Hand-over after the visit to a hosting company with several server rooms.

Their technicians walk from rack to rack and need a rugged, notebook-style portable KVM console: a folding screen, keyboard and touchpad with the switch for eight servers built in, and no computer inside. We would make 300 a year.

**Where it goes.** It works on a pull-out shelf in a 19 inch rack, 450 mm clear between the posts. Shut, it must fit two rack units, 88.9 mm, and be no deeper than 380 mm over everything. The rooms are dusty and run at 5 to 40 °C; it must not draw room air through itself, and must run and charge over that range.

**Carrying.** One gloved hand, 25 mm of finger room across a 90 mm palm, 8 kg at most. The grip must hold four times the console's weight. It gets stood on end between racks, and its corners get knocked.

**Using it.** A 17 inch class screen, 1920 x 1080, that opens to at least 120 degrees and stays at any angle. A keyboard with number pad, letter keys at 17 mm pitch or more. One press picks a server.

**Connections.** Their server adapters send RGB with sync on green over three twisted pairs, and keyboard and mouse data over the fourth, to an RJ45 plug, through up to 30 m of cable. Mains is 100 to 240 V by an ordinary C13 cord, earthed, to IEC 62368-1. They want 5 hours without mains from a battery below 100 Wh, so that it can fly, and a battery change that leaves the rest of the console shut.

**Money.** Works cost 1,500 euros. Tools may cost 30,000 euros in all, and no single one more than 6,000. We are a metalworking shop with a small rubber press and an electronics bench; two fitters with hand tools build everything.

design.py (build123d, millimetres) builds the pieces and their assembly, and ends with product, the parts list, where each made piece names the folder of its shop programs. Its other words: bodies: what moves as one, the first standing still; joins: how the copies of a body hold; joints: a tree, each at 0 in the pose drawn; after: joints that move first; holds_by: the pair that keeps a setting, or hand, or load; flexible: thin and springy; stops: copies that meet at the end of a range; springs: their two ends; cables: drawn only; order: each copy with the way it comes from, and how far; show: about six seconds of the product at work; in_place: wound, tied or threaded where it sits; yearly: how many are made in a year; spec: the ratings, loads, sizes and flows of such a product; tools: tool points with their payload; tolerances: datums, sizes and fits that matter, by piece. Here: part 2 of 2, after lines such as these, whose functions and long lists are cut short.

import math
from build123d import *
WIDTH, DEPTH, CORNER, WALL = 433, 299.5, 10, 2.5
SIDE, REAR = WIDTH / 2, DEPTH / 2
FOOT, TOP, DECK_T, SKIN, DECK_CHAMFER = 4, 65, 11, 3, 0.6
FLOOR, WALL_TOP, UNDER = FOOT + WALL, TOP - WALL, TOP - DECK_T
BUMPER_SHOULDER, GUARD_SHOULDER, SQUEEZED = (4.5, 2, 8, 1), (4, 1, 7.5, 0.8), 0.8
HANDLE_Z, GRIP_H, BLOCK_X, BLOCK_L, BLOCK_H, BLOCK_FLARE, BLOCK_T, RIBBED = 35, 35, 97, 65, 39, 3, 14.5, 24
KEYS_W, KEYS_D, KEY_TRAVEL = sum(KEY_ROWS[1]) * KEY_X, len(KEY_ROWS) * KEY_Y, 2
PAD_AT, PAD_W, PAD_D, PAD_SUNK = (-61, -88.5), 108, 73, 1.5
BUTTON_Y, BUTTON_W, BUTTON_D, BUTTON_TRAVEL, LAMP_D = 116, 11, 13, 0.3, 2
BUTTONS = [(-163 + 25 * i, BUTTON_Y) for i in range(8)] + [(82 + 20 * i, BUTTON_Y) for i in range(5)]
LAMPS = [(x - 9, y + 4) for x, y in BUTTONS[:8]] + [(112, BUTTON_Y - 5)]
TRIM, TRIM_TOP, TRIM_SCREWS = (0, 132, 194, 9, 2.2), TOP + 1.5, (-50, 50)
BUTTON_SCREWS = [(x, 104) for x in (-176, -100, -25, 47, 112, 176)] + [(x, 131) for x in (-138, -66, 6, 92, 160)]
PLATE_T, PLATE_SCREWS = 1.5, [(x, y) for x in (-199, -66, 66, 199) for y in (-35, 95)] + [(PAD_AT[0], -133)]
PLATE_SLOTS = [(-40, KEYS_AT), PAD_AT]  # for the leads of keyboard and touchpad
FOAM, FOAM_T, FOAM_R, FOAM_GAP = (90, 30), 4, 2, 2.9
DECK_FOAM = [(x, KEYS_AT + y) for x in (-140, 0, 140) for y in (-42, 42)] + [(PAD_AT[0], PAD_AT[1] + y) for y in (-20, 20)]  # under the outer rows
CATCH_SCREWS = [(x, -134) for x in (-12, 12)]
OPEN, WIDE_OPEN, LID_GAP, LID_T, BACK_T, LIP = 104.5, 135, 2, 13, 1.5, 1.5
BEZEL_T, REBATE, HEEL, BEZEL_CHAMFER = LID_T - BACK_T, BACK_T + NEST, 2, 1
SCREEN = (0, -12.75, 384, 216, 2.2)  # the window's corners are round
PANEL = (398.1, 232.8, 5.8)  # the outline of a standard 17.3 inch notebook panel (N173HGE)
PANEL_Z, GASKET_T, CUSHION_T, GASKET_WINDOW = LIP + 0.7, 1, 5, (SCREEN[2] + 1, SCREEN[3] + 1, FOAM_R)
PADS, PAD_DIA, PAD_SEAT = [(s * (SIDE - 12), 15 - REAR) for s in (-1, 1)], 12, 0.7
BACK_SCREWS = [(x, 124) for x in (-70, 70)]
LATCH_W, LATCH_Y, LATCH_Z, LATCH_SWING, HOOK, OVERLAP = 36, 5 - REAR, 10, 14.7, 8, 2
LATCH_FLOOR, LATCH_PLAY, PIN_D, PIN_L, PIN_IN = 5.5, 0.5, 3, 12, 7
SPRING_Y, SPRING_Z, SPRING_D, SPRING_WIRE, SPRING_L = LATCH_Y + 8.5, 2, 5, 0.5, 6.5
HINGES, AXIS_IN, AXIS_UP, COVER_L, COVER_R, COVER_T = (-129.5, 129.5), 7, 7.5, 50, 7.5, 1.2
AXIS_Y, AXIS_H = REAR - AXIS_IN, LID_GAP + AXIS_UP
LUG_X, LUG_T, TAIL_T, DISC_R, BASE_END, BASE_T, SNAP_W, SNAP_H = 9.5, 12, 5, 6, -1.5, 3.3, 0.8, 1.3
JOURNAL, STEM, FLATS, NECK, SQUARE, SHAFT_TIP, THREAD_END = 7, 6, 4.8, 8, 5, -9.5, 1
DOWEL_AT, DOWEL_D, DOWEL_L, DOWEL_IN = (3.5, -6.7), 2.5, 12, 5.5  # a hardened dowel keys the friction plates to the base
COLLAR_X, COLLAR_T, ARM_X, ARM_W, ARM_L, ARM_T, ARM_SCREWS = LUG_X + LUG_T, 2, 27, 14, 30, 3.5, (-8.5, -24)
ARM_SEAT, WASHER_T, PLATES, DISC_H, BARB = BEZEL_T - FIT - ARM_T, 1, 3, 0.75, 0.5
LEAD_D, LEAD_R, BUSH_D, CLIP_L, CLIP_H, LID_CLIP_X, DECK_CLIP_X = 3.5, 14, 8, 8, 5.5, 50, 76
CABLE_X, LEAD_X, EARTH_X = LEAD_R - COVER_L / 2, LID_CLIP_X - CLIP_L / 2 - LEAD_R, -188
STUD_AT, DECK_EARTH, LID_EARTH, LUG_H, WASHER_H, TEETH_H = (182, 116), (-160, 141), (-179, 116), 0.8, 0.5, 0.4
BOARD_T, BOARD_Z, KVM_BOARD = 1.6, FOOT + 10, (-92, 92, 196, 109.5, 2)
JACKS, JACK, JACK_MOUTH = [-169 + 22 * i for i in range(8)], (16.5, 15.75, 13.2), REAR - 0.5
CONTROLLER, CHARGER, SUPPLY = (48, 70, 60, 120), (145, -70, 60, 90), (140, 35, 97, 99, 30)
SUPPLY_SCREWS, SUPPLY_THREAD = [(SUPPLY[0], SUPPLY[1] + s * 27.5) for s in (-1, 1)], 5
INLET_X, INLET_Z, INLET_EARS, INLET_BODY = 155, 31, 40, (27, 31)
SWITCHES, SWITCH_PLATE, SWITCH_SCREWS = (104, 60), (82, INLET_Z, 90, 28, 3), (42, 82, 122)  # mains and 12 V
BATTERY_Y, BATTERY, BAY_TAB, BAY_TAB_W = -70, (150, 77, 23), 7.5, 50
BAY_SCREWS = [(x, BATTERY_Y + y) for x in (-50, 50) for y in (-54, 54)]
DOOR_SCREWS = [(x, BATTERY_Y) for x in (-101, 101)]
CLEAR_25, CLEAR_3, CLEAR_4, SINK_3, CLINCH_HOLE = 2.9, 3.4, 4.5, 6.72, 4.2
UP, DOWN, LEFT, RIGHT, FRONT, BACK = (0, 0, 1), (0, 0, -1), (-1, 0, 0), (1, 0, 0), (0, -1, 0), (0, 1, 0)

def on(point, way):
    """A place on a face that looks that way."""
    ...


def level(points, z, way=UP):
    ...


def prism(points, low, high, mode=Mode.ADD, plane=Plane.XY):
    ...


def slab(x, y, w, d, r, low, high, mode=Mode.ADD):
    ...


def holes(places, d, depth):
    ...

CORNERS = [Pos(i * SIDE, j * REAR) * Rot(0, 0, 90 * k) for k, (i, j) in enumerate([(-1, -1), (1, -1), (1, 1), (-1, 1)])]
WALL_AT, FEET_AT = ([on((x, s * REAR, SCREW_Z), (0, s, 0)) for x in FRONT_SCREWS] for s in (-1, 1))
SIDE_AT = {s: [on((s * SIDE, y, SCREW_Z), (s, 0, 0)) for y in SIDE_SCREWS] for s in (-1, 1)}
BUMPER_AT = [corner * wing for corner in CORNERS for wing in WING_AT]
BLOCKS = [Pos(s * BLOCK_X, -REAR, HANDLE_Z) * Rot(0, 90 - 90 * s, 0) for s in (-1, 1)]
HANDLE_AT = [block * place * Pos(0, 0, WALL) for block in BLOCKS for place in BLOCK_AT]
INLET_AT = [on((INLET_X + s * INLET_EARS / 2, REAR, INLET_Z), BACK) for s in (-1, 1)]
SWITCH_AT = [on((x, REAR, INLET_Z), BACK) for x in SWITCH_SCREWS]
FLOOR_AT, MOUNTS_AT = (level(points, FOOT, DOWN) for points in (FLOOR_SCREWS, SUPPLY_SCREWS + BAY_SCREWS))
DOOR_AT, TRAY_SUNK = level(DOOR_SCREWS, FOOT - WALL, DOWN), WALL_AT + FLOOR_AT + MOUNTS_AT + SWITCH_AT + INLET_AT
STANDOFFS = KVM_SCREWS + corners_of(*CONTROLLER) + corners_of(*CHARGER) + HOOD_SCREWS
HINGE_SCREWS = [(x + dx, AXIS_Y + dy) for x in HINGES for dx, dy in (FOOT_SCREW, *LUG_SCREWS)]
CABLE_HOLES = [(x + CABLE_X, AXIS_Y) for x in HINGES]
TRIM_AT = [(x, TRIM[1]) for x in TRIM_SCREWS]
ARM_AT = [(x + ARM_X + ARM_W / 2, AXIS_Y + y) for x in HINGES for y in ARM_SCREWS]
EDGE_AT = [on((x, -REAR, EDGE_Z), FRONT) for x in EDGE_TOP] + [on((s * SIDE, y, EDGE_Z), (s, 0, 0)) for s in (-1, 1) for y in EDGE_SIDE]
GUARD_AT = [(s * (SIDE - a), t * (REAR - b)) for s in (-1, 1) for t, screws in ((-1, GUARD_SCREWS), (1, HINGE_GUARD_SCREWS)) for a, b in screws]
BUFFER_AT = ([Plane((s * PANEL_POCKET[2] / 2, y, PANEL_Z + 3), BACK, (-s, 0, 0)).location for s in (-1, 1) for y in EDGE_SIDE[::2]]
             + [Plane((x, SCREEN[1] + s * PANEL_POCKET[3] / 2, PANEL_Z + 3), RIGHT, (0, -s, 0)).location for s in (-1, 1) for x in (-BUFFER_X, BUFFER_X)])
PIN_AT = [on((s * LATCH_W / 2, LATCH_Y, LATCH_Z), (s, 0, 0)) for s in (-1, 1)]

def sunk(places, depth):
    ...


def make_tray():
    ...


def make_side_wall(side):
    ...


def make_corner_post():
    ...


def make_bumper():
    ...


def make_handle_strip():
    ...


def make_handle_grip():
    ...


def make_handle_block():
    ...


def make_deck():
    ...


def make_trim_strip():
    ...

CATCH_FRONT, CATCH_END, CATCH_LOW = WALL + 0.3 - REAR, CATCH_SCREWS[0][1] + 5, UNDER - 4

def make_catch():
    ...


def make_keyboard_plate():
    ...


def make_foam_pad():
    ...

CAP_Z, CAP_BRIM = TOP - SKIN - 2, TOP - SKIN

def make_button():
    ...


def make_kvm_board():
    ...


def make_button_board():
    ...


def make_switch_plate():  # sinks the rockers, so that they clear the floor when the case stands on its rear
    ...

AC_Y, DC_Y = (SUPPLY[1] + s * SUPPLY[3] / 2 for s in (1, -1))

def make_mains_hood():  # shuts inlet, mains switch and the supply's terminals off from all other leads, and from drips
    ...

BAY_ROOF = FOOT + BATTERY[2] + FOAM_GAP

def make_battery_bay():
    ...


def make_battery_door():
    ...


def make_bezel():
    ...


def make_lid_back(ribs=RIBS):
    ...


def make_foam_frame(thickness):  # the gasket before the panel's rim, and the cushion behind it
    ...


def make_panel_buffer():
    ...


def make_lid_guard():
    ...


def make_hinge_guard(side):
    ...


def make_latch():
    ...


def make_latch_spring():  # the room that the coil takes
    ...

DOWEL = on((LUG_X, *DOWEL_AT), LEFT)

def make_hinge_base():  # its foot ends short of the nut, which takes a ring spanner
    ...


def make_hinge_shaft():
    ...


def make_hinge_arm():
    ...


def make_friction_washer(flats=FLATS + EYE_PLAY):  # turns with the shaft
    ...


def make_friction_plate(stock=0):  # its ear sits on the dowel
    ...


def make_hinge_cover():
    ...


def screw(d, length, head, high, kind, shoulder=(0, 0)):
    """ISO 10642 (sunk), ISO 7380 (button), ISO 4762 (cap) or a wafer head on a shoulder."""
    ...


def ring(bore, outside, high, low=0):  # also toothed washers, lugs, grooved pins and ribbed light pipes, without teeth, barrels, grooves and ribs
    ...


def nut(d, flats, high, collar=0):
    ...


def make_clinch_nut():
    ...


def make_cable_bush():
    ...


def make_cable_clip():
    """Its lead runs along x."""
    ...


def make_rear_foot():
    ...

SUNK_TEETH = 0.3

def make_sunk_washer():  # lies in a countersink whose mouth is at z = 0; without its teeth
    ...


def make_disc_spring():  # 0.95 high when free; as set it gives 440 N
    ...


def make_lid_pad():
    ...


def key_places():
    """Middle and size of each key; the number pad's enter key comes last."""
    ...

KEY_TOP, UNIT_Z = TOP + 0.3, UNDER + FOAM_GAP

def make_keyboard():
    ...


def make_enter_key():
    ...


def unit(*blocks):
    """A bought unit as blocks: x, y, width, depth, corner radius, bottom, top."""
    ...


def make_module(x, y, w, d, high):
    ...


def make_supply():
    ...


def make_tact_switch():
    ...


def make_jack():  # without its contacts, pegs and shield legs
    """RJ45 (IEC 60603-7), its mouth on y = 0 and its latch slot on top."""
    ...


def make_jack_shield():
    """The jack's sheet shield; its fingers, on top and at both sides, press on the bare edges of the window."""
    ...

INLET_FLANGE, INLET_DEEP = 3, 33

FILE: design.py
def make_inlet():
    """IEC 60320 C14 with a fuse drawer; its face lies on z = 0, and its flange behind the wall."""
    with BuildPart() as inlet:
        slab(0, 0, INLET_EARS + 8, INLET_BODY[1] + 3, 5, -WALL - INLET_FLANGE, -WALL)
        slab(0, 0, *INLET_BODY, 1, 8 - INLET_DEEP, 0)
        prism([(-12.125, -3), (12.125, -3), (12.125, 8.5), (7.3, 13.3), (-7.3, 13.3), (-12.125, 8.5)], -17, 0, Mode.SUBTRACT)
        for x, y, tip in ((-7, 3.15, -5), (7, 3.15, -5), (0, 7.15, -2)):
            slab(x, y, 2, 4, 0, -17, tip)
            slab(x, y, 0.8, 6.3, 0, -INLET_DEEP, 8 - INLET_DEEP)
        slab(0, -9.5, 23, 8, 1, 0, 0.6)
        holes(level([(s * INLET_EARS / 2, 0) for s in (-1, 1)], -WALL), CLEAR_3, INLET_FLANGE)
    return inlet.part


def make_rocker():
    with BuildPart() as switch:
        for block in ((21, 15, 0, 0, 2), (19, 12.7, 0, -11, 0), (7.8, 4.8, 0, -17.1, -11)):
            slab(0, 0, *block)
        prism([(-8.3, 2), (8.3, 2), (8.3, 5.1), (-8.3, 3)], -5, 5, plane=Plane.XZ)
    return switch.part

AXES = [Pos(x, AXIS_Y, TOP + AXIS_H) for x in HINGES]
TURNED = [axis * Rot(-OPEN, 0, 0) for axis in AXES]
LID = Pos(0, AXIS_Y, TOP + AXIS_H) * Rot(-OPEN, 0, 0) * Pos(0, -AXIS_Y, -AXIS_UP)
STACK = [LUG_X - i * WASHER_T for i in range(1, 2 * PLATES + 2)]  # washers and plates in turn
DISCS_X = STACK[-1] - 4 * DISC_H
REAR_WALL = Plane(origin=(0, REAR, INLET_Z), x_dir=LEFT, z_dir=BACK).location
STUD_LUGS = [FLOOR + z for z in (0.5, 5, 5.8)]  # the inlet's earth lies under a nut of its own; then supply and deck
# Toothed washers on bare seats bond the side walls, the switch plate, the door and the lid's back to the earthed tray and bezel
# Machine screws go in with thread lock, except at the inlet and on toothed washers
SCREWS = {  # name: standard, size and places
    "Wall screw": ("ISO10642", 3, 8, WALL_AT + SIDE_AT[-1] + SIDE_AT[1]),
    "Floor screw": ("ISO10642", 3, 8, sunk(FLOOR_AT, -SUNK_TEETH)),
    "Mounting screw": ("ISO10642", 3, 6, MOUNTS_AT + sunk(SWITCH_AT, -SUNK_TEETH)),
    "Door screw": ("ISO10642", 3, 8, sunk(DOOR_AT, -SUNK_TEETH)),
    "Trim screw": ("ISO10642", 3, 8, level(TRIM_AT, TRIM_TOP)),
    "Arm screw": ("ISO10642", 3, 8, [LID * p for p in level(ARM_AT, ARM_SEAT + ARM_T)]),
    "Bumper screw": ("shoulder", 3, 8, BUMPER_AT + FEET_AT),
    "Catch screw": ("ISO7380", 3, 10, level(CATCH_SCREWS, CATCH_LOW, DOWN)),
    "Inlet screw": ("ISO10642", 3, 10, INLET_AT),
    "Board screw": ("ISO7380", 3, 6, level(STANDOFFS, BOARD_Z + BOARD_T)),
    "Deck screw": ("ISO7380", 3, 6, level(BUTTON_SCREWS, UNDER - BOARD_T, DOWN) + level(PLATE_SCREWS, UNDER - PLATE_T, DOWN)),
    "Earth screw": ("ISO7380", 3, 6, sunk(level([DECK_EARTH], UNDER, DOWN) + [LID * p for p in level([LID_EARTH], ARM_SEAT)], -LUG_H - TEETH_H)),
    "Lid screw": ("ISO7380", 2.5, 8, [LID * p for p in EDGE_AT + level(BACK_SCREWS, LID_T + TEETH_H)]),
    "Guard screw": ("shoulder", 2.5, 6, [LID * p for p in level(GUARD_AT, LID_T)]),
    "Handle screw": ("ISO7380", 4, 10, sunk(HANDLE_AT, -0.8)),
    "Hinge screw": ("ISO4762", 3, 14, level(HINGE_SCREWS, UNDER, DOWN))}
HEADS = {("ISO10642", 3): (SINK_3, 0, "sunk"), ("ISO7380", 2.5): (4.7, 1.4, "button"), ("ISO7380", 3): (5.7, 1.65, "button"),
         ("ISO7380", 4): (7.6, 2.2, "button"), ("ISO4762", 3): (5.5, 3, "cap"),
         ("shoulder", 3): (*BUMPER_SHOULDER[2:], "wafer", BUMPER_SHOULDER[:2]), ("shoulder", 2.5): (*GUARD_SHOULDER[2:], "wafer", GUARD_SHOULDER[:2])}


def placed(part, places):
    return [place * part for place in places]


def screws(name):
    standard, d, length, places = SCREWS[name]
    return placed(screw(d, length, *HEADS[standard, d]), places)

def under(name, bore, outside, high, depth=0):
    """A ring under the head of each of these screws."""
    return placed(ring(bore, outside, high), sunk(SCREWS[name][3], depth + high))


def stacked(axes, starts):
    return [axis * Plane.YZ.offset(x).location for axis in axes for x in starts]


if __name__ == "__main__":
    handle, buttons = Pos(0, -REAR, HANDLE_Z), [Pos(at) for at in BUTTONS]
    discs = [place * Pos(0, 0, DISC_H / 2) * Rot(180 * (i % 2), 0, 0) * Pos(0, 0, -DISC_H / 2) for i, place in enumerate(stacked(TURNED, [DISCS_X + i * DISC_H for i in (3, 2, 1, 0)]))]
    foam = [Pos(x, y, UNDER) for x, y in DECK_FOAM] + [Pos(0, BATTERY_Y, BAY_ROOF - FOAM_T)]
    jacks = [Pos(x, JACK_MOUTH, BOARD_Z + BOARD_T) for x in JACKS]
    assembly = Compound(children=[
        make_tray(),  # Tray-1
        make_side_wall(-1),  # Left wall-1
        make_side_wall(1),  # Right wall-1
        *placed(make_corner_post(), CORNERS),  # Corner post
        *placed(make_bumper(), CORNERS),  # Bumper
        *placed(make_rear_foot(), FEET_AT),  # Rear foot

        handle * make_handle_strip(),  # Handle strip-1
        handle * make_handle_grip(),  # Handle grip-1
        *placed(make_handle_block(), BLOCKS),  # Handle block
        make_deck(),  # Deck-1
        make_trim_strip(),  # Trim strip-1
        make_catch(),  # Catch-1
        make_keyboard(),  # Keyboard-1
        make_enter_key(),  # Enter key-1
        unit((*PAD_AT, PAD_W + 5, PAD_D + 5, 3.5, UNIT_Z, TOP - PAD_SUNK)),  # Touchpad-1
        make_keyboard_plate(),  # Keyboard plate-1
        *placed(make_foam_pad(), foam),  # Foam pad
        Pos(0, 0, UNDER - BOARD_T) * make_button_board(),  # Button board-1
        *placed(make_tact_switch(), buttons),  # Tact switch
        *placed(ring(0, 3.5, CAP_BRIM, UNDER + 2.5), buttons),  # Switch stem
        *placed(make_button(), buttons),  # Button
        *placed(ring(0, LAMP_D + 0.02, TOP, UNDER + 2), [Pos(at) for at in LAMPS]),  # Light pipe
        Pos(0, 0, BOARD_Z) * make_kvm_board(),  # KVM board-1
        *placed(make_jack(), jacks),  # Jack
        *placed(make_jack_shield(), jacks),  # Jack shield
        Pos(0, 0, BOARD_Z) * make_module(*CONTROLLER, 10),  # LCD controller-1
        Pos(0, 0, BOARD_Z) * make_module(*CHARGER, 14),  # Charger-1
        make_supply(),  # Supply-1
        Pos(INLET_X, 0) * REAR_WALL * make_inlet(),  # Inlet-1
        make_switch_plate(),  # Switch plate-1
        make_mains_hood(),  # Mains hood-1
        Pos(SWITCHES[0], -WALL) * REAR_WALL * make_rocker(),  # Mains switch-1
        Pos(SWITCHES[1], -WALL) * REAR_WALL * make_rocker(),  # Power switch-1
        Pos(*STUD_AT, FOOT) * ring(0, 4, 16),  # Earth stud-1
        *placed(ring(4.3, 8, WASHER_H), [Pos(*STUD_AT, z - WASHER_H) for z in STUD_LUGS[:2]]),  # Toothed washer
        *placed(ring(4.3, 8, LUG_H), [Pos(*STUD_AT, z) for z in STUD_LUGS]),  # Earth lug
        *placed(nut(4, 7, 3.2), [Pos(*STUD_AT, z + LUG_H) for z in STUD_LUGS[::2]]),  # Earth nut
        unit((0, BATTERY_Y, *BATTERY[:2], 3, FOOT, FOOT + BATTERY[2])),  # Battery-1
        make_battery_bay(),  # Battery bay-1
        make_battery_door(),  # Battery door-1
        *placed(make_hinge_base(), AXES),  # Hinge base
        *placed(make_hinge_shaft(), TURNED),  # Hinge shaft
        *placed(make_hinge_arm(), TURNED),  # Hinge arm
        *placed(make_friction_washer(), stacked(TURNED, STACK[::2] + [DISCS_X - WASHER_T])),  # Friction washer
        *placed(make_friction_plate(), stacked(AXES, STACK[1::2])),  # Friction plate
        *placed(ring(0, DOWEL_D, DOWEL_L), sunk([axis * DOWEL for axis in AXES], DOWEL_IN)),  # Hinge dowel
        *placed(make_disc_spring(), discs),  # Disc spring
        *placed(nut(6, 10, 5.2, 1.8), [axis * on((DISCS_X - WASHER_T, 0, 0), LEFT) for axis in TURNED]),  # Hinge nut
        *placed(make_hinge_cover(), AXES),  # Hinge cover
        *placed(make_cable_bush(), level(CABLE_HOLES, TOP)),  # Cable bush
        *placed(make_cable_clip(), [Pos(DECK_CLIP_X, AXIS_Y, UNDER) * Rot(180, 0, 0), LID * Pos(LID_CLIP_X, AXIS_Y, AXIS_UP - CLIP_H)]),  # Cable clip
        LID * make_bezel(),  # Bezel-1
        LID * Pos(0, 0, LIP) * make_foam_frame(GASKET_T),  # Gasket-1
        LID * Pos(0, 0, BEZEL_T - CUSHION_T) * make_foam_frame(CUSHION_T),  # Panel cushion-1
        *placed(make_panel_buffer(), [LID * place for place in BUFFER_AT]),  # Panel buffer
        LID * unit((*SCREEN[:2], *PANEL[:2], 0, PANEL_Z, PANEL_Z + PANEL[2])),  # LCD panel-1
        LID * make_lid_back(),  # Lid back-1
        *placed(make_lid_guard(), [LID * corner for corner in CORNERS[:2]]),  # Lid guard
        LID * CORNERS[2] * make_hinge_guard(1),  # Right hinge guard-1
        LID * CORNERS[3] * make_hinge_guard(-1),  # Left hinge guard-1
        *placed(make_lid_pad(), [LID * place for place in level(PADS, PAD_SEAT)]),  # Lid pad
        LID * make_latch(),  # Latch-1
        *placed(ring(0, PIN_D, PIN_L), [LID * place for place in sunk(PIN_AT, PIN_IN)]),  # Latch pin
        LID * Pos(0, SPRING_Y, SPRING_Z) * make_latch_spring(),  # Latch spring-1
        *placed(ring(3, CLINCH_HOLE, BOARD_Z - FOOT), level(STANDOFFS, FOOT)),  # Standoff
        *placed(make_clinch_nut(), level(DOOR_SCREWS, FLOOR) + level(BAY_SCREWS, FLOOR + PLATE_T) + [p * Rot(180, 0, 0) for p in sunk(SWITCH_AT, WALL + PLATE_T)]),  # Clinch nut
        *under("Handle screw", 4.3, 9, 0.8),  # Handle washer
        *placed(make_sunk_washer(), FLOOR_AT + SWITCH_AT + DOOR_AT),  # Sunk washer
        *placed(ring(2.7, 5.5, TEETH_H), [LID * place for place in level(BACK_SCREWS, LID_T)]),  # Back washer
        *under("Earth screw", 3.2, 5.5, LUG_H),  # Bond lug
        *under("Earth screw", 3.2, 6, TEETH_H, LUG_H),  # Bond washer
        *placed(nut(3, 5.5, 2.4, 1.6), [place * Rot(180, 0, 0) for place in sunk(INLET_AT, WALL + INLET_FLANGE)]),  # Inlet nut
        *screws("Wall screw"),  # Wall screw
        *screws("Floor screw"),  # Floor screw
        *screws("Mounting screw"),  # Mounting screw
        *screws("Earth screw"),  # Earth screw
        *screws("Door screw"),  # Door screw
        *screws("Trim screw"),  # Trim screw
        *screws("Arm screw"),  # Arm screw
        *screws("Bumper screw"),  # Bumper screw
        *screws("Catch screw"),  # Catch screw
        *screws("Inlet screw"),  # Inlet screw
        *screws("Board screw"),  # Board screw
        *screws("Deck screw"),  # Deck screw
        *screws("Lid screw"),  # Lid screw
        *screws("Guard screw"),  # Guard screw
        *screws("Handle screw"),  # Handle screw
        *screws("Hinge screw"),  # Hinge screw
    ])


def each(name, last, first=1):
    return [f"{name}-{i}" for i in range(first, last + 1)]


def made(name, material, finish):
    return {name: {"folder": name.lower().replace(" ", "_"), "material": material, "finish": finish}}


def bought_screw(standard, d, length, _):
    if standard != "shoulder":
        return {"bought": f"{standard} M{d}x{length}", "finish": "blackened steel"}
    head, high, _, (across, long) = HEADS[standard, d]
    return {"bought": f"wafer-head shoulder screw M{d} x {length}, shoulder {across} x {long}, head {head} x {high}", "material": "bolt steel 23MnB4", "finish": "blackened steel",
            "threads": [{"male": True, "d": d, "pitch": {2.5: 0.45, 3: 0.5}[d], "from": [0, 0, 0], "to": [0, 0, -length]}]}


def put(copies, way, travel=30):
    return {"put": copies.split(", ") if isinstance(copies, str) else copies, "from": list(way), "travel": travel}


def driven(name, first=1, last=None, over=()):
    """Steps that drive these screws, one for each direction, after the rings that lie under their heads."""
    ways = {}
    for i, place in list(enumerate(SCREWS[name][3], 1))[first - 1:last]:
        ways.setdefault(tuple(round(v, 4) + 0.0 for v in place.z_axis.direction), []).append(i)
    return [put([f"{piece}-{i}" for i in numbers], way, SCREWS[name][2] + 2) for way, numbers in ways.items() for piece in (*over, name)]


def in_lid(x, y, z):
    return list((LID * Pos(x, y, z)).position)


def hinge_steps(n):  # the stack is greased and run in, and its nut is turned until the hinge holds 1.6 N m
    *washers, last = each("Friction washer", (PLATES + 2) * n, (PLATES + 2) * (n - 1) + 1)
    plates = each("Friction plate", PLATES * n, PLATES * (n - 1) + 1)
    stack = [*[copy for pair in zip(washers, plates) for copy in pair], washers[-1], *each("Disc spring", 4 * n, 4 * n - 3), last, f"Hinge nut-{n}"]
    return {"group": f"hinge {n}", "steps": [{"put": [f"Hinge shaft-{n}"]}, put(f"Hinge arm-{n}", RIGHT), put(f"@lug {n}", LEFT, 40),
                                             *[put(copy, LEFT) for copy in stack]]}


def wire(colour, d, *points):
    """A cable through points: (x, y, z, direction) in the base, or the same and "lid"."""
    return {"d": d, "finish": f"{colour} rubber", "through": [[(*p[4:], "base")[0], list(p[:3]), list(p[3])] for p in points]}


def through_hinge(x, down, radius, end):
    """Up through the deck, along the hinge's axis into the lid, and at x = down toward the panel."""
    return [(x + CABLE_X, AXIS_Y, TOP + AXIS_H - LEAD_R, UP), (x - COVER_L / 2, AXIS_Y, TOP + AXIS_H, LEFT), (*in_lid(down + radius, AXIS_Y, AXIS_UP), LEFT, "lid"),
            (*in_lid(down, AXIS_Y - radius, AXIS_UP), LID_UP, "lid"), (*in_lid(down, end, AXIS_UP), LID_UP, "lid")]


BEHIND, AHEAD, LID_UP = (list(v) for v in (LID.z_axis.direction, -LID.z_axis.direction, -LID.y_axis.direction))
GREY, DARK, RUBBER = "#5b5b5e anodised", "#3a3a3c plastic", "#454447 rubber"
AL_SHEET, AL_PLATE, AL_PROFILE, EPDM = "aluminium 5052-H32", "aluminium 6061-T6", "aluminium 6063-T6", "rubber EPDM"
LID_COPIES = ["Bezel-1", "Gasket-1", "LCD panel-1", "Lid back-1", "Right hinge guard-1", "Left hinge guard-1", "Latch spring-1", "Panel cushion-1", *each("Panel buffer", 8),
              *each("Lid guard", 2), *each("Lid pad", 2), *each("Hinge shaft", 2), *each("Hinge arm", 2), *each("Hinge nut", 2),
              *each("Friction washer", 2 * PLATES + 4), *each("Disc spring", 8), *each("Arm screw", 4), *each("Lid screw", 12), *each("Guard screw", 8),
              *each("Back washer", 2), "Cable clip-2", "Earth screw-2", "Bond lug-2", "Bond washer-2"]
PRESSES, BOND = range(1, len(BUTTONS) + 1), ["Bond washer", "Bond lug"]
KEYBOARD, TACT = "scissor-switch keyboard with number pad, PS/2 5 V 0.1 W", "tactile switch 6 x 6 x 8, 3.2 N, 12 V 50 mA"
RJ45, PORTS = "shielded RJ45 jack 8P8C with panel ground fingers", each("Jack", len(JACKS)) + each("Jack shield", len(JACKS))

TAB_Y, TAB_Z, ROCKER_Y, BOARD_TOP = REAR - INLET_DEEP, INLET_Z + 3.15, REAR - WALL - 17.1, BOARD_Z + BOARD_T
LUG_Z, BOND_Z = [z + LUG_H / 2 for z in STUD_LUGS], TEETH_H + LUG_H / 2
PLUG_Z, CLIP_Z = BOARD_Z + 6, UNDER - CLIP_H
DROP_X, DROP_R = CONTROLLER[0] - 18, (CLIP_Z - PLUG_Z) / 2
KVM_PLUGS = {"power": (-12, 47), "video": (-3, 78), "buttons": (-36, 47), "keyboard": (-56, 47), "touchpad": (-76, 47), "charger": (-112, 47)}
BUTTON_PLUGS = {"ports": (42, 117), "menu": (62, 117)}
# Leads end in crimped terminals or plugs and have slack to lift the deck; those of keyboard and touchpad are flat cables
# The display's lead is a finished micro-coaxial harness with both its plugs; the mains leads have sleeved, locking receptacles
CABLES = [
    wire("brown", 2.4, (INLET_X + 7, TAB_Y, TAB_Z, FRONT), (135, 103, 33, LEFT), (SWITCHES[0] + 3, ROCKER_Y, INLET_Z, BACK)),
    wire("brown", 2.4, (SWITCHES[0] - 3, ROCKER_Y, INLET_Z, FRONT), (110, AC_Y, 26, FRONT)),
    wire("blue", 2.4, (INLET_X - 7, TAB_Y, TAB_Z, FRONT), (123, AC_Y, 26, FRONT)),
    wire("green", 2.4, (INLET_X, TAB_Y, TAB_Z + 4, FRONT), (168, 104, 34, RIGHT), (STUD_AT[0], STUD_AT[1] - 4, LUG_Z[0], BACK)),
    wire("green", 2.4, (STUD_AT[0] - 4, STUD_AT[1], LUG_Z[1], LEFT), (136, AC_Y, 26, FRONT)),
    wire("green", 2, (STUD_AT[0], STUD_AT[1] + 4, LUG_Z[2], BACK), (165, 139, 10, LEFT), (25, 139, 10, LEFT), (12, 139, 28, UP), (-10, 140, 44, LEFT),
         (-150, 137, 44, LEFT), (DECK_EARTH[0], DECK_EARTH[1] - 2.75, UNDER - BOND_Z, UP)),
    wire("green", 2, (DECK_EARTH[0] + 2.75, DECK_EARTH[1], UNDER - BOND_Z, DOWN), (CABLE_HOLES[0][0], AXIS_Y, UNDER - 4, UP),
         *through_hinge(HINGES[0], EARTH_X, 10, LID_EARTH[1] + 6), (*in_lid(LID_EARTH[0] - 2.75, LID_EARTH[1], ARM_SEAT + BOND_Z), RIGHT, "lid")),
    *[wire(colour, 2, (CHARGER[0] + dx, DC_Y, 26, FRONT), (CHARGER[0] + dx, CHARGER[1] + 36, PLUG_Z, FRONT)) for colour, dx in (("red", -4), ("black", 4))],
    *[wire(colour, 2, (CHARGER[0] - 21, BATTERY_Y + dy, PLUG_Z, LEFT), (100, BATTERY_Y + dy, 44, LEFT), (BATTERY[0] / 2, BATTERY_Y + dy, PLUG_Z - 4, LEFT))
      for colour, dy in (("red", -4), ("white", 0), ("black", 4))],  # the loop lets the pack hang out of its door to be unplugged
    wire("red", 1.6, (CHARGER[0] - 21, -38, PLUG_Z, LEFT), (86, -10, 30, BACK), (80, 100, 33, BACK), (SWITCHES[1] + 3, ROCKER_Y, INLET_Z, BACK)),
    wire("red", 1.6, (SWITCHES[1] - 3, ROCKER_Y, INLET_Z, FRONT), (66, 30, 33, FRONT), (CONTROLLER[0] + 14, CONTROLLER[1] - 48, BOARD_Z + 10, DOWN)),
    wire("red", 1.6, (SWITCHES[1] - 3, ROCKER_Y, INLET_Z, FRONT), (10, 60, 38, FRONT), (KVM_PLUGS["power"][0] - 1.25, KVM_PLUGS["power"][1], BOARD_TOP, DOWN)),
    wire("black", 1.6, (CHARGER[0] - 21, -42, PLUG_Z, LEFT), (80, -10, 30, BACK), (CONTROLLER[0] + 10, CONTROLLER[1] - 48, BOARD_Z + 10, DOWN)),
    wire("black", 1.6, (CHARGER[0] - 21, -46, PLUG_Z, LEFT), (60, -4, 36, LEFT), (KVM_PLUGS["power"][0] + 1.25, KVM_PLUGS["power"][1], BOARD_TOP, DOWN)),
    wire("grey", 2.5, (CHARGER[0] - 21, -52, PLUG_Z, LEFT), (60, -12, 38, LEFT), (-90, 10, 32, LEFT), (*KVM_PLUGS["charger"], BOARD_TOP, DOWN)),  # the pack's volts and state
    wire("grey", 4, (*KVM_PLUGS["video"], BOARD_TOP, UP), (10, 78, 32, RIGHT), (CONTROLLER[0] - 12, 78, BOARD_Z + 10, DOWN)),
    wire("grey", 3, (*KVM_PLUGS["buttons"], BOARD_TOP, UP), (-10, 85, 40, BACK), (*BUTTON_PLUGS["ports"], UNDER - BOARD_T, UP)),
    *[wire(colour, 1.2, (KVM_PLUGS[name][0] + d, KVM_PLUGS[name][1], BOARD_TOP, UP), (KVM_PLUGS[name][0] + d, KVM_PLUGS[name][1] - 4, UNDER - 12, FRONT),
           (x + d, y + 5, UNDER - 8, FRONT), (x + d, y, UNDER - 3, UP), (x + d, y, UNIT_Z, UP))
      for name, (x, y) in zip(("keyboard", "touchpad"), PLATE_SLOTS) for colour, d in (("red", -3), ("white", -1), ("yellow", 1), ("black", 3))],
    wire("grey", 3, (CONTROLLER[0] + 4, 100, BOARD_Z + 10, UP), (*BUTTON_PLUGS["menu"], UNDER - BOARD_T, UP)),

    wire("black", LEAD_D, (DROP_X, CONTROLLER[1] + CONTROLLER[3] / 2 - 9, PLUG_Z, BACK), (DROP_X, AXIS_Y - DROP_R, PLUG_Z, BACK), (DROP_X, AXIS_Y, PLUG_Z + DROP_R, UP),
         (DROP_X + DROP_R, AXIS_Y, CLIP_Z, RIGHT), (DECK_CLIP_X + CLIP_L / 2, AXIS_Y, CLIP_Z, RIGHT), (HINGES[1] - COVER_L / 2, AXIS_Y, TOP + AXIS_H - 2 * LEAD_R, RIGHT),
         *through_hinge(HINGES[1], LEAD_X, LEAD_R, SCREEN[1] + PANEL[1] / 2))]

product = {
    "name": "Rugged portable KVM console", "yearly": 300,
    "pieces": {
        **made("Tray", AL_SHEET, GREY), **made("Left wall", AL_PROFILE, GREY), **made("Right wall", AL_PROFILE, GREY),
        **made("Corner post", AL_PROFILE, GREY), **made("Bumper", EPDM, RUBBER),
        **made("Handle strip", "stainless spring steel 301", "stainless steel"), **made("Handle grip", EPDM, "#535356 rubber"),
        **made("Handle block", AL_PROFILE, GREY), **made("Deck", AL_PLATE, GREY), **made("Trim strip", AL_SHEET, GREY),
        **made("Catch", "stainless steel 303", "blackened steel"), **made("Keyboard plate", AL_SHEET, "aluminium"),
        **made("Foam pad", "foam", "black foam"), **made("Button", "silicone", "#4a4a4d rubber"),
        **made("Button board", "FR4", "green plastic"), **made("KVM board", "FR4", "green plastic"),
        **made("Battery bay", AL_SHEET, "aluminium"), **made("Battery door", AL_SHEET, GREY), **made("Switch plate", AL_SHEET, "aluminium"),

        **made("Hinge base", "steel C45", "nickel"), **made("Hinge shaft", "alloy steel 42CrMo4", "blackened steel"), **made("Hinge arm", "alloy steel 42CrMo4", "nickel"),
        **made("Friction washer", "spring steel", "blackened steel"), **made("Friction plate", "spring steel", "blackened steel"),
        **made("Hinge cover", "PA12", DARK), **made("Bezel", AL_PLATE, GREY), **made("Gasket", "foam", "black foam"), **made("Lid back", AL_SHEET, GREY),
        **made("Panel cushion", "foam", "black foam"), **made("Panel buffer", EPDM, RUBBER), **made("Mains hood", "ABS V0", "black plastic"),
        **made("Lid guard", EPDM, RUBBER), **made("Right hinge guard", EPDM, RUBBER), **made("Left hinge guard", EPDM, RUBBER),
        **made("Latch", AL_PLATE, GREY), **made("Latch spring", "stainless steel 304", "stainless steel"),
        "Keyboard": {"bought": KEYBOARD, "material": "ABS", "finish": "#48484b plastic", "inside": "black plastic", "grams": 260},
        "Enter key": {"bought": KEYBOARD, "material": "ABS", "finish": "#48484b plastic", "grams": 1},
        "Touchpad": {"bought": "capacitive touchpad module, PS/2 5 V 0.05 W", "material": "ABS", "finish": "#5b5b5e plastic", "grams": 45},
        "LCD panel": {"bought": "17.3 inch LED-lit LCD display panel 1920 x 1080, 12 V 9 W", "finish": "#27343c plastic", "grams": 570},
        "LCD controller": {"bought": "LCD controller module, RGB with sync on green to eDP, 12 V 3 W", "material": "FR4", "finish": "green plastic", "grams": 50},
        "Charger": {"bought": "4S lithium-ion charger and power-path module, 24 V in, 12 V 3 A out, with status output", "material": "FR4", "finish": "green plastic", "grams": 55},
        "Supply": {"bought": "enclosed mains power supply 90-264 V AC to 24 V 75 W", "finish": "aluminium", "grams": 240,
                   "threads": [{"male": False, "d": 3, "pitch": 0.5, "from": [x, y, FLOOR], "to": [x, y, FLOOR + SUPPLY_THREAD]} for x, y in SUPPLY_SCREWS]},
        "Battery": {"bought": "lithium-ion battery pack 14.4 V 6 Ah with cells for charging up to 60 deg C, protection board and thermistor limit of 55 deg C", "finish": "black plastic", "grams": 430},
        "Inlet": {"bought": "IEC 60320 C14 inlet 250 V 10 A with fuse T2A, for rear mounting", "material": "PA6-GF30 V0", "finish": "black plastic", "grams": 18},
        "Mains switch": {"bought": "SWITCH rocker"}, "Power switch": {"bought": "SWITCH rocker"},
        "Jack": {"bought": RJ45, "finish": "nickel", "inside": "black plastic", "grams": 4},
        "Jack shield": {"bought": RJ45, "material": "phosphor bronze", "finish": "nickel", "flexible": True},
        "Tact switch": {"bought": TACT, "finish": "black plastic", "grams": 0.3}, "Switch stem": {"bought": TACT, "finish": "black plastic", "grams": 0.1},
        "Light pipe": {"bought": "press-in light pipe 2 x 9 with crush ribs", "material": "PC", "finish": "white plastic", "grams": 0.1},
        "Cable bush": {"bought": "split nylon shoulder bush for an 8 mm hole", "material": "PA6", "finish": "black plastic"},
        "Cable clip": {"bought": "self-adhesive nylon clip for a 3.5 mm cable", "material": "PA6", "finish": "black plastic"},
        "Rear foot": {"bought": "recessed rubber bumper 15 x 5", "material": EPDM, "finish": RUBBER},
        "Hinge dowel": {"bought": f"hardened dowel pin ISO 8734 A {DOWEL_D} m6 x {DOWEL_L}", "material": "bearing steel 100Cr6", "finish": "steel"},
        "Disc spring": {"bought": "disc spring 12 x 6.2 x 0.6, free height 0.95, DIN EN 16983", "material": "spring steel", "finish": "blackened steel", "flexible": True},
        "Toothed washer": {"bought": "toothed lock washer DIN 6798 A 4.3", "material": "spring steel", "finish": "zinc steel"},
        "Earth lug": {"bought": "ring terminal M4", "material": "copper", "finish": "tin"},
        "Bond washer": {"bought": "toothed lock washer DIN 6798 A 3.2", "material": "spring steel", "finish": "zinc steel"},
        "Bond lug": {"bought": "ring terminal M3", "material": "copper", "finish": "tin"},
        "Sunk washer": {"bought": "countersunk toothed lock washer DIN 6798 V 3.2", "material": "spring steel", "finish": "zinc steel"},
        "Back washer": {"bought": "toothed lock washer DIN 6798 A 2.7", "material": "spring steel", "finish": "zinc steel"},
        "Earth stud": {"bought": "STUD M4x16"}, "Earth nut": {"bought": "ISO4032 M4"}, "Standoff": {"bought": "STANDOFF M3x10"},
        "Clinch nut": {"bought": "CLINCH M3"}, "Handle washer": {"bought": "ISO7089 M4"}, "Inlet nut": {"bought": "ISO10511 M3"},
        "Hinge nut": {"bought": "ISO7040 M6"}, "Latch pin": {"bought": "half-length grooved pin ISO 8745 3 x 12", "material": "stainless steel 303", "finish": "stainless steel"}, "Lid pad": {"bought": "FOOT 12x3", "finish": RUBBER},
        **{name: bought_screw(*sizes) for name, sizes in SCREWS.items()}},
    "bodies": {"base": ["Tray-1"], "lid": LID_COPIES, "latch": ["Latch-1", *each("Latch pin", 2)], "enter key": ["Enter key-1"],
               **{f"button {n}": [f"Button-{n}", f"Switch stem-{n}"] for n in PRESSES}},
    # Standoffs, stud and clinch nuts are clinched after anodising; pads, buffers, clips and foam frames stick by their own adhesive backs
    # The metal shop clinches these, and presses hinge arms, hinge dowels and latch pins, before the pieces reach the fitters
    "joins": [*[[copy, "Tray-1", "press"] for copy in each("Standoff", len(STANDOFFS)) + each("Clinch nut", 2) + ["Earth stud-1"]],
              *[[copy, "Battery bay-1", "press"] for copy in each("Clinch nut", 6, 3)],
              *[[copy, "Switch plate-1", "press"] for copy in each("Clinch nut", 9, 7)],
              ["Handle grip-1", "Handle strip-1", "overmould"], ["Mains switch-1", "Switch plate-1", "snap"], ["Power switch-1", "Switch plate-1", "snap"],
              *[[copy, "KVM board-1", "solder"] for copy in PORTS],
              *[[f"Tact switch-{n}", "Button board-1", "solder"] for n in PRESSES], *[[f"Button-{n}", f"Switch stem-{n}", "press"] for n in PRESSES],
              *[[copy, "Deck-1", "press"] for copy in each("Light pipe", len(LAMPS))], *[[copy, "Deck-1", "glue"] for copy in each("Cable bush", 2)],
              *[[copy, "Keyboard plate-1", "glue"] for copy in each("Foam pad", 8)], ["Foam pad-9", "Battery bay-1", "glue"],
              *[[copy, "Bezel-1", "glue"] for copy in ["Gasket-1", "Cable clip-2", *each("Panel buffer", 8)]], ["Panel cushion-1", "Lid back-1", "glue"], ["Cable clip-1", "Deck-1", "glue"],
              *[join for n in (1, 2) for join in ([f"Lid pad-{n}", "Bezel-1", "glue"], [f"Latch pin-{n}", "Latch-1", "press"], [f"Hinge arm-{n}", f"Hinge shaft-{n}", "press"],
                                                  [f"Hinge dowel-{n}", f"Hinge base-{n}", "press"], [f"Hinge cover-{n}", f"Hinge base-{n}", "snap"])]],
    # Eight greased faces in each hinge, at 440 N and a friction of 0.1, give 3.2 N m against the 2.5 of the lid's weight
    # Only opening waits for the latch: on closing, its ramp swings it
    # Nothing locks a key or button: the domes in the bought units hold them up and return them
    "joints": [{"name": "lid", "type": "hinge", "on": "base", "moves": "lid", "at": [0, AXIS_Y, TOP + AXIS_H], "axis": LEFT, "range": [-OPEN, WIDE_OPEN - OPEN],
                "after": {"latch": LATCH_SWING}, "holds_by": ["Friction washer-1", "Hinge base-1"]},
               {"name": "latch", "type": "hinge", "on": "lid", "moves": "latch", "at": in_lid(0, LATCH_Y, LATCH_Z), "axis": LEFT, "range": [0, LATCH_SWING]},
               {"name": "enter", "type": "slide", "on": "base", "moves": "enter key", "at": [*key_places()[-1][:2], TOP], "axis": DOWN, "range": [0, KEY_TRAVEL],
                "holds_by": ["Enter key-1", "Keyboard-1"]},
               *[{"name": f"button {n}", "type": "slide", "on": "base", "moves": f"button {n}", "at": [*BUTTONS[n - 1], TOP], "axis": DOWN, "range": [0, BUTTON_TRAVEL],
                  "holds_by": [f"Switch stem-{n}", f"Tact switch-{n}"]} for n in PRESSES]],
    "stops": [{"joint": "lid", "at": WIDE_OPEN - OPEN, "between": ["Bezel-1", "Hinge base-1"]}, {"joint": "lid", "at": -OPEN, "between": ["Lid pad-1", "Deck-1"]},
              {"joint": "latch", "at": 0, "between": ["Latch-1", "Lid back-1"]}, {"joint": "latch", "at": LATCH_SWING, "between": ["Latch-1", "Bezel-1"]}],
    "springs": [{"copy": "Latch spring-1", "from": ["lid", in_lid(0, SPRING_Y, SPRING_Z)], "to": ["latch", in_lid(0, SPRING_Y, SPRING_Z + SPRING_L)]}],
    "cables": CABLES,
    "tolerances": {"Hinge shaft": {"features": [{"at": [STACK[2], 0, s * FLATS / 2], "place": 0.005} for s in (-1, 1)]},  # they set the lid's backlash
                   "Friction plate": {"features": [{"at": [*DOWEL_AT, WASHER_T / 2], "position": 0.04}]}},
    # It stands free, in no bay, so a swap has no release: it is unplugged and carried off
    "spec": {"size": [443, None, None], "volts": 230, "watts": 15, "run_hours": 5, "celsius": [-20, 60],
             "mates": [["Jack-1", "RJ45 jack"], ["Inlet-1", "C14"]], "swap": {"pull": FRONT, "grip": "Handle grip-1", "tools": False},
             "loads": [{"on": "Handle grip-1", "newtons": 280, "way": FRONT}]},
    "order": [
        {"put": ["Tray-1"]}, put(each("Standoff", len(STANDOFFS)) + ["Earth stud-1"], DOWN, 15), put(each("Clinch nut", 2), UP),
        {"group": "handle", "steps": [{"put": ["Handle strip-1"]}, {"put": ["Handle grip-1"], "in_place": "poured"}]},  # pressed and cured round the strip
        put("@handle", FRONT), put(each("Handle block", 2), FRONT), *driven("Handle screw", over=["Handle washer"]),
        put("Left wall-1", LEFT), put("Right wall-1", RIGHT), put("Supply-1", UP, 60),
        {"group": "bay", "steps": [{"put": ["Battery bay-1"]}, put(each("Clinch nut", 6, 3), UP), put("Foam pad-9", DOWN)]}, put("@bay", UP, 60),
        {"group": "panel", "steps": [{"put": ["Switch plate-1"]}, put(each("Clinch nut", 9, 7), FRONT)]}, put("@panel", UP, 60),
        put(each("Sunk washer", 6), DOWN), put(each("Sunk washer", 9, 7), BACK), *driven("Floor screw"), *driven("Mounting screw"),
        put(each("Corner post", 4), UP, 60), put(each("Bumper", 4), DOWN, 45), *driven("Bumper screw", 1, 8),
        put("Mains switch-1, Power switch-1", BACK, 35), {"put": ["Inlet-1"], "path": [[0, -5, 0], [0, 0, 60]]}, *driven("Inlet screw"), put(each("Inlet nut", 2), FRONT, 10),
        *[put(copy, UP) for copy in ("Toothed washer-1", "Earth lug-1", "Earth nut-1", "Toothed washer-2", "Earth lug-2", "Earth lug-3", "Earth nut-2")],
        {"group": "ports", "steps": [{"put": ["KVM board-1"]}, put(PORTS, UP)]}, {"put": ["@ports"], "path": [[0, -5, 0], [0, 0, 60]]},
        put("LCD controller-1, Charger-1, Mains hood-1", UP, 60), *driven("Board screw"),
        *[{"group": f"lug {n}", "steps": [{"put": [f"Hinge base-{n}"]}, put(f"Hinge dowel-{n}", LEFT)]} for n in (1, 2)],
        hinge_steps(1), hinge_steps(2),
        {"group": "buttons", "steps": [{"put": ["Button board-1"]}, put(each("Tact switch", len(BUTTONS)) + each("Switch stem", len(BUTTONS)), UP), put(each("Button", len(BUTTONS)), UP)]},
        {"group": "plate", "steps": [{"put": ["Keyboard plate-1"]}, put(each("Foam pad", 8), UP)]},
        {"group": "latch", "steps": [{"put": ["Latch-1"]}, put("Latch pin-1", LEFT), put("Latch pin-2", RIGHT)]},
        {"group": "back", "steps": [{"put": ["Lid back-1"]}, put("Panel cushion-1", AHEAD)]},
        {"group": "top", "steps": [
            {"put": ["Deck-1"]}, put(each("Light pipe", len(LAMPS)) + each("Cable bush", 2) + ["Trim strip-1"], UP), *driven("Trim screw"), put("Catch-1, Cable clip-1", DOWN), *driven("Catch screw"),
            put("@hinge 1, @hinge 2", UP), *driven("Hinge screw"), put(each("Hinge cover", 2), UP),
            put("@buttons", DOWN), put("Keyboard-1, Enter key-1", DOWN), put("Touchpad-1", DOWN), put("@plate", DOWN), *driven("Deck screw"), *driven("Earth screw", 1, 1, BOND),
            put("Bezel-1", AHEAD), *driven("Arm screw"), *driven("Earth screw", 2, 2, BOND), put("Gasket-1, Cable clip-2", BEHIND), put(each("Panel buffer", 8), BEHIND),
            put("LCD panel-1", BEHIND), put("Latch spring-1", BEHIND),
            {"put": ["@latch"], "path": [[4 * v for v in BEHIND], [30 * v for v in LID_UP]]}, put("@back", BEHIND), put(each("Back washer", 2), BEHIND), *driven("Lid screw"),
            put(each("Lid guard", 2) + ["Right hinge guard-1", "Left hinge guard-1"], BEHIND), *driven("Guard screw"), put(each("Lid pad", 2), AHEAD)]},
        put("@top", UP), *driven("Wall screw"), put(each("Rear foot", 4), BACK), *driven("Bumper screw", 9),
        put("Battery-1", DOWN), put("Battery door-1", DOWN), put(each("Sunk washer", 11, 10), DOWN), *driven("Door screw")],
    "show": [{"move": {"lid": 5 - OPEN}, "seconds": 1.2}, {"move": {"latch": LATCH_SWING}, "seconds": 0.2}, {"move": {"lid": -OPEN}, "seconds": 0.3},
             {"move": {"latch": 0}, "seconds": 0.4}, {"move": {"latch": LATCH_SWING}, "seconds": 0.4}, {"move": {"lid": 0}, "seconds": 1.4},
             {"move": {"latch": 0}, "seconds": 0.2}, {"move": {"button 1": BUTTON_TRAVEL}, "seconds": 0.2}, {"move": {"button 1": 0}, "light": True, "seconds": 0.8},
             {"move": {"enter": KEY_TRAVEL}, "seconds": 0.3}, {"move": {"enter": 0}, "seconds": 0.3}],
}
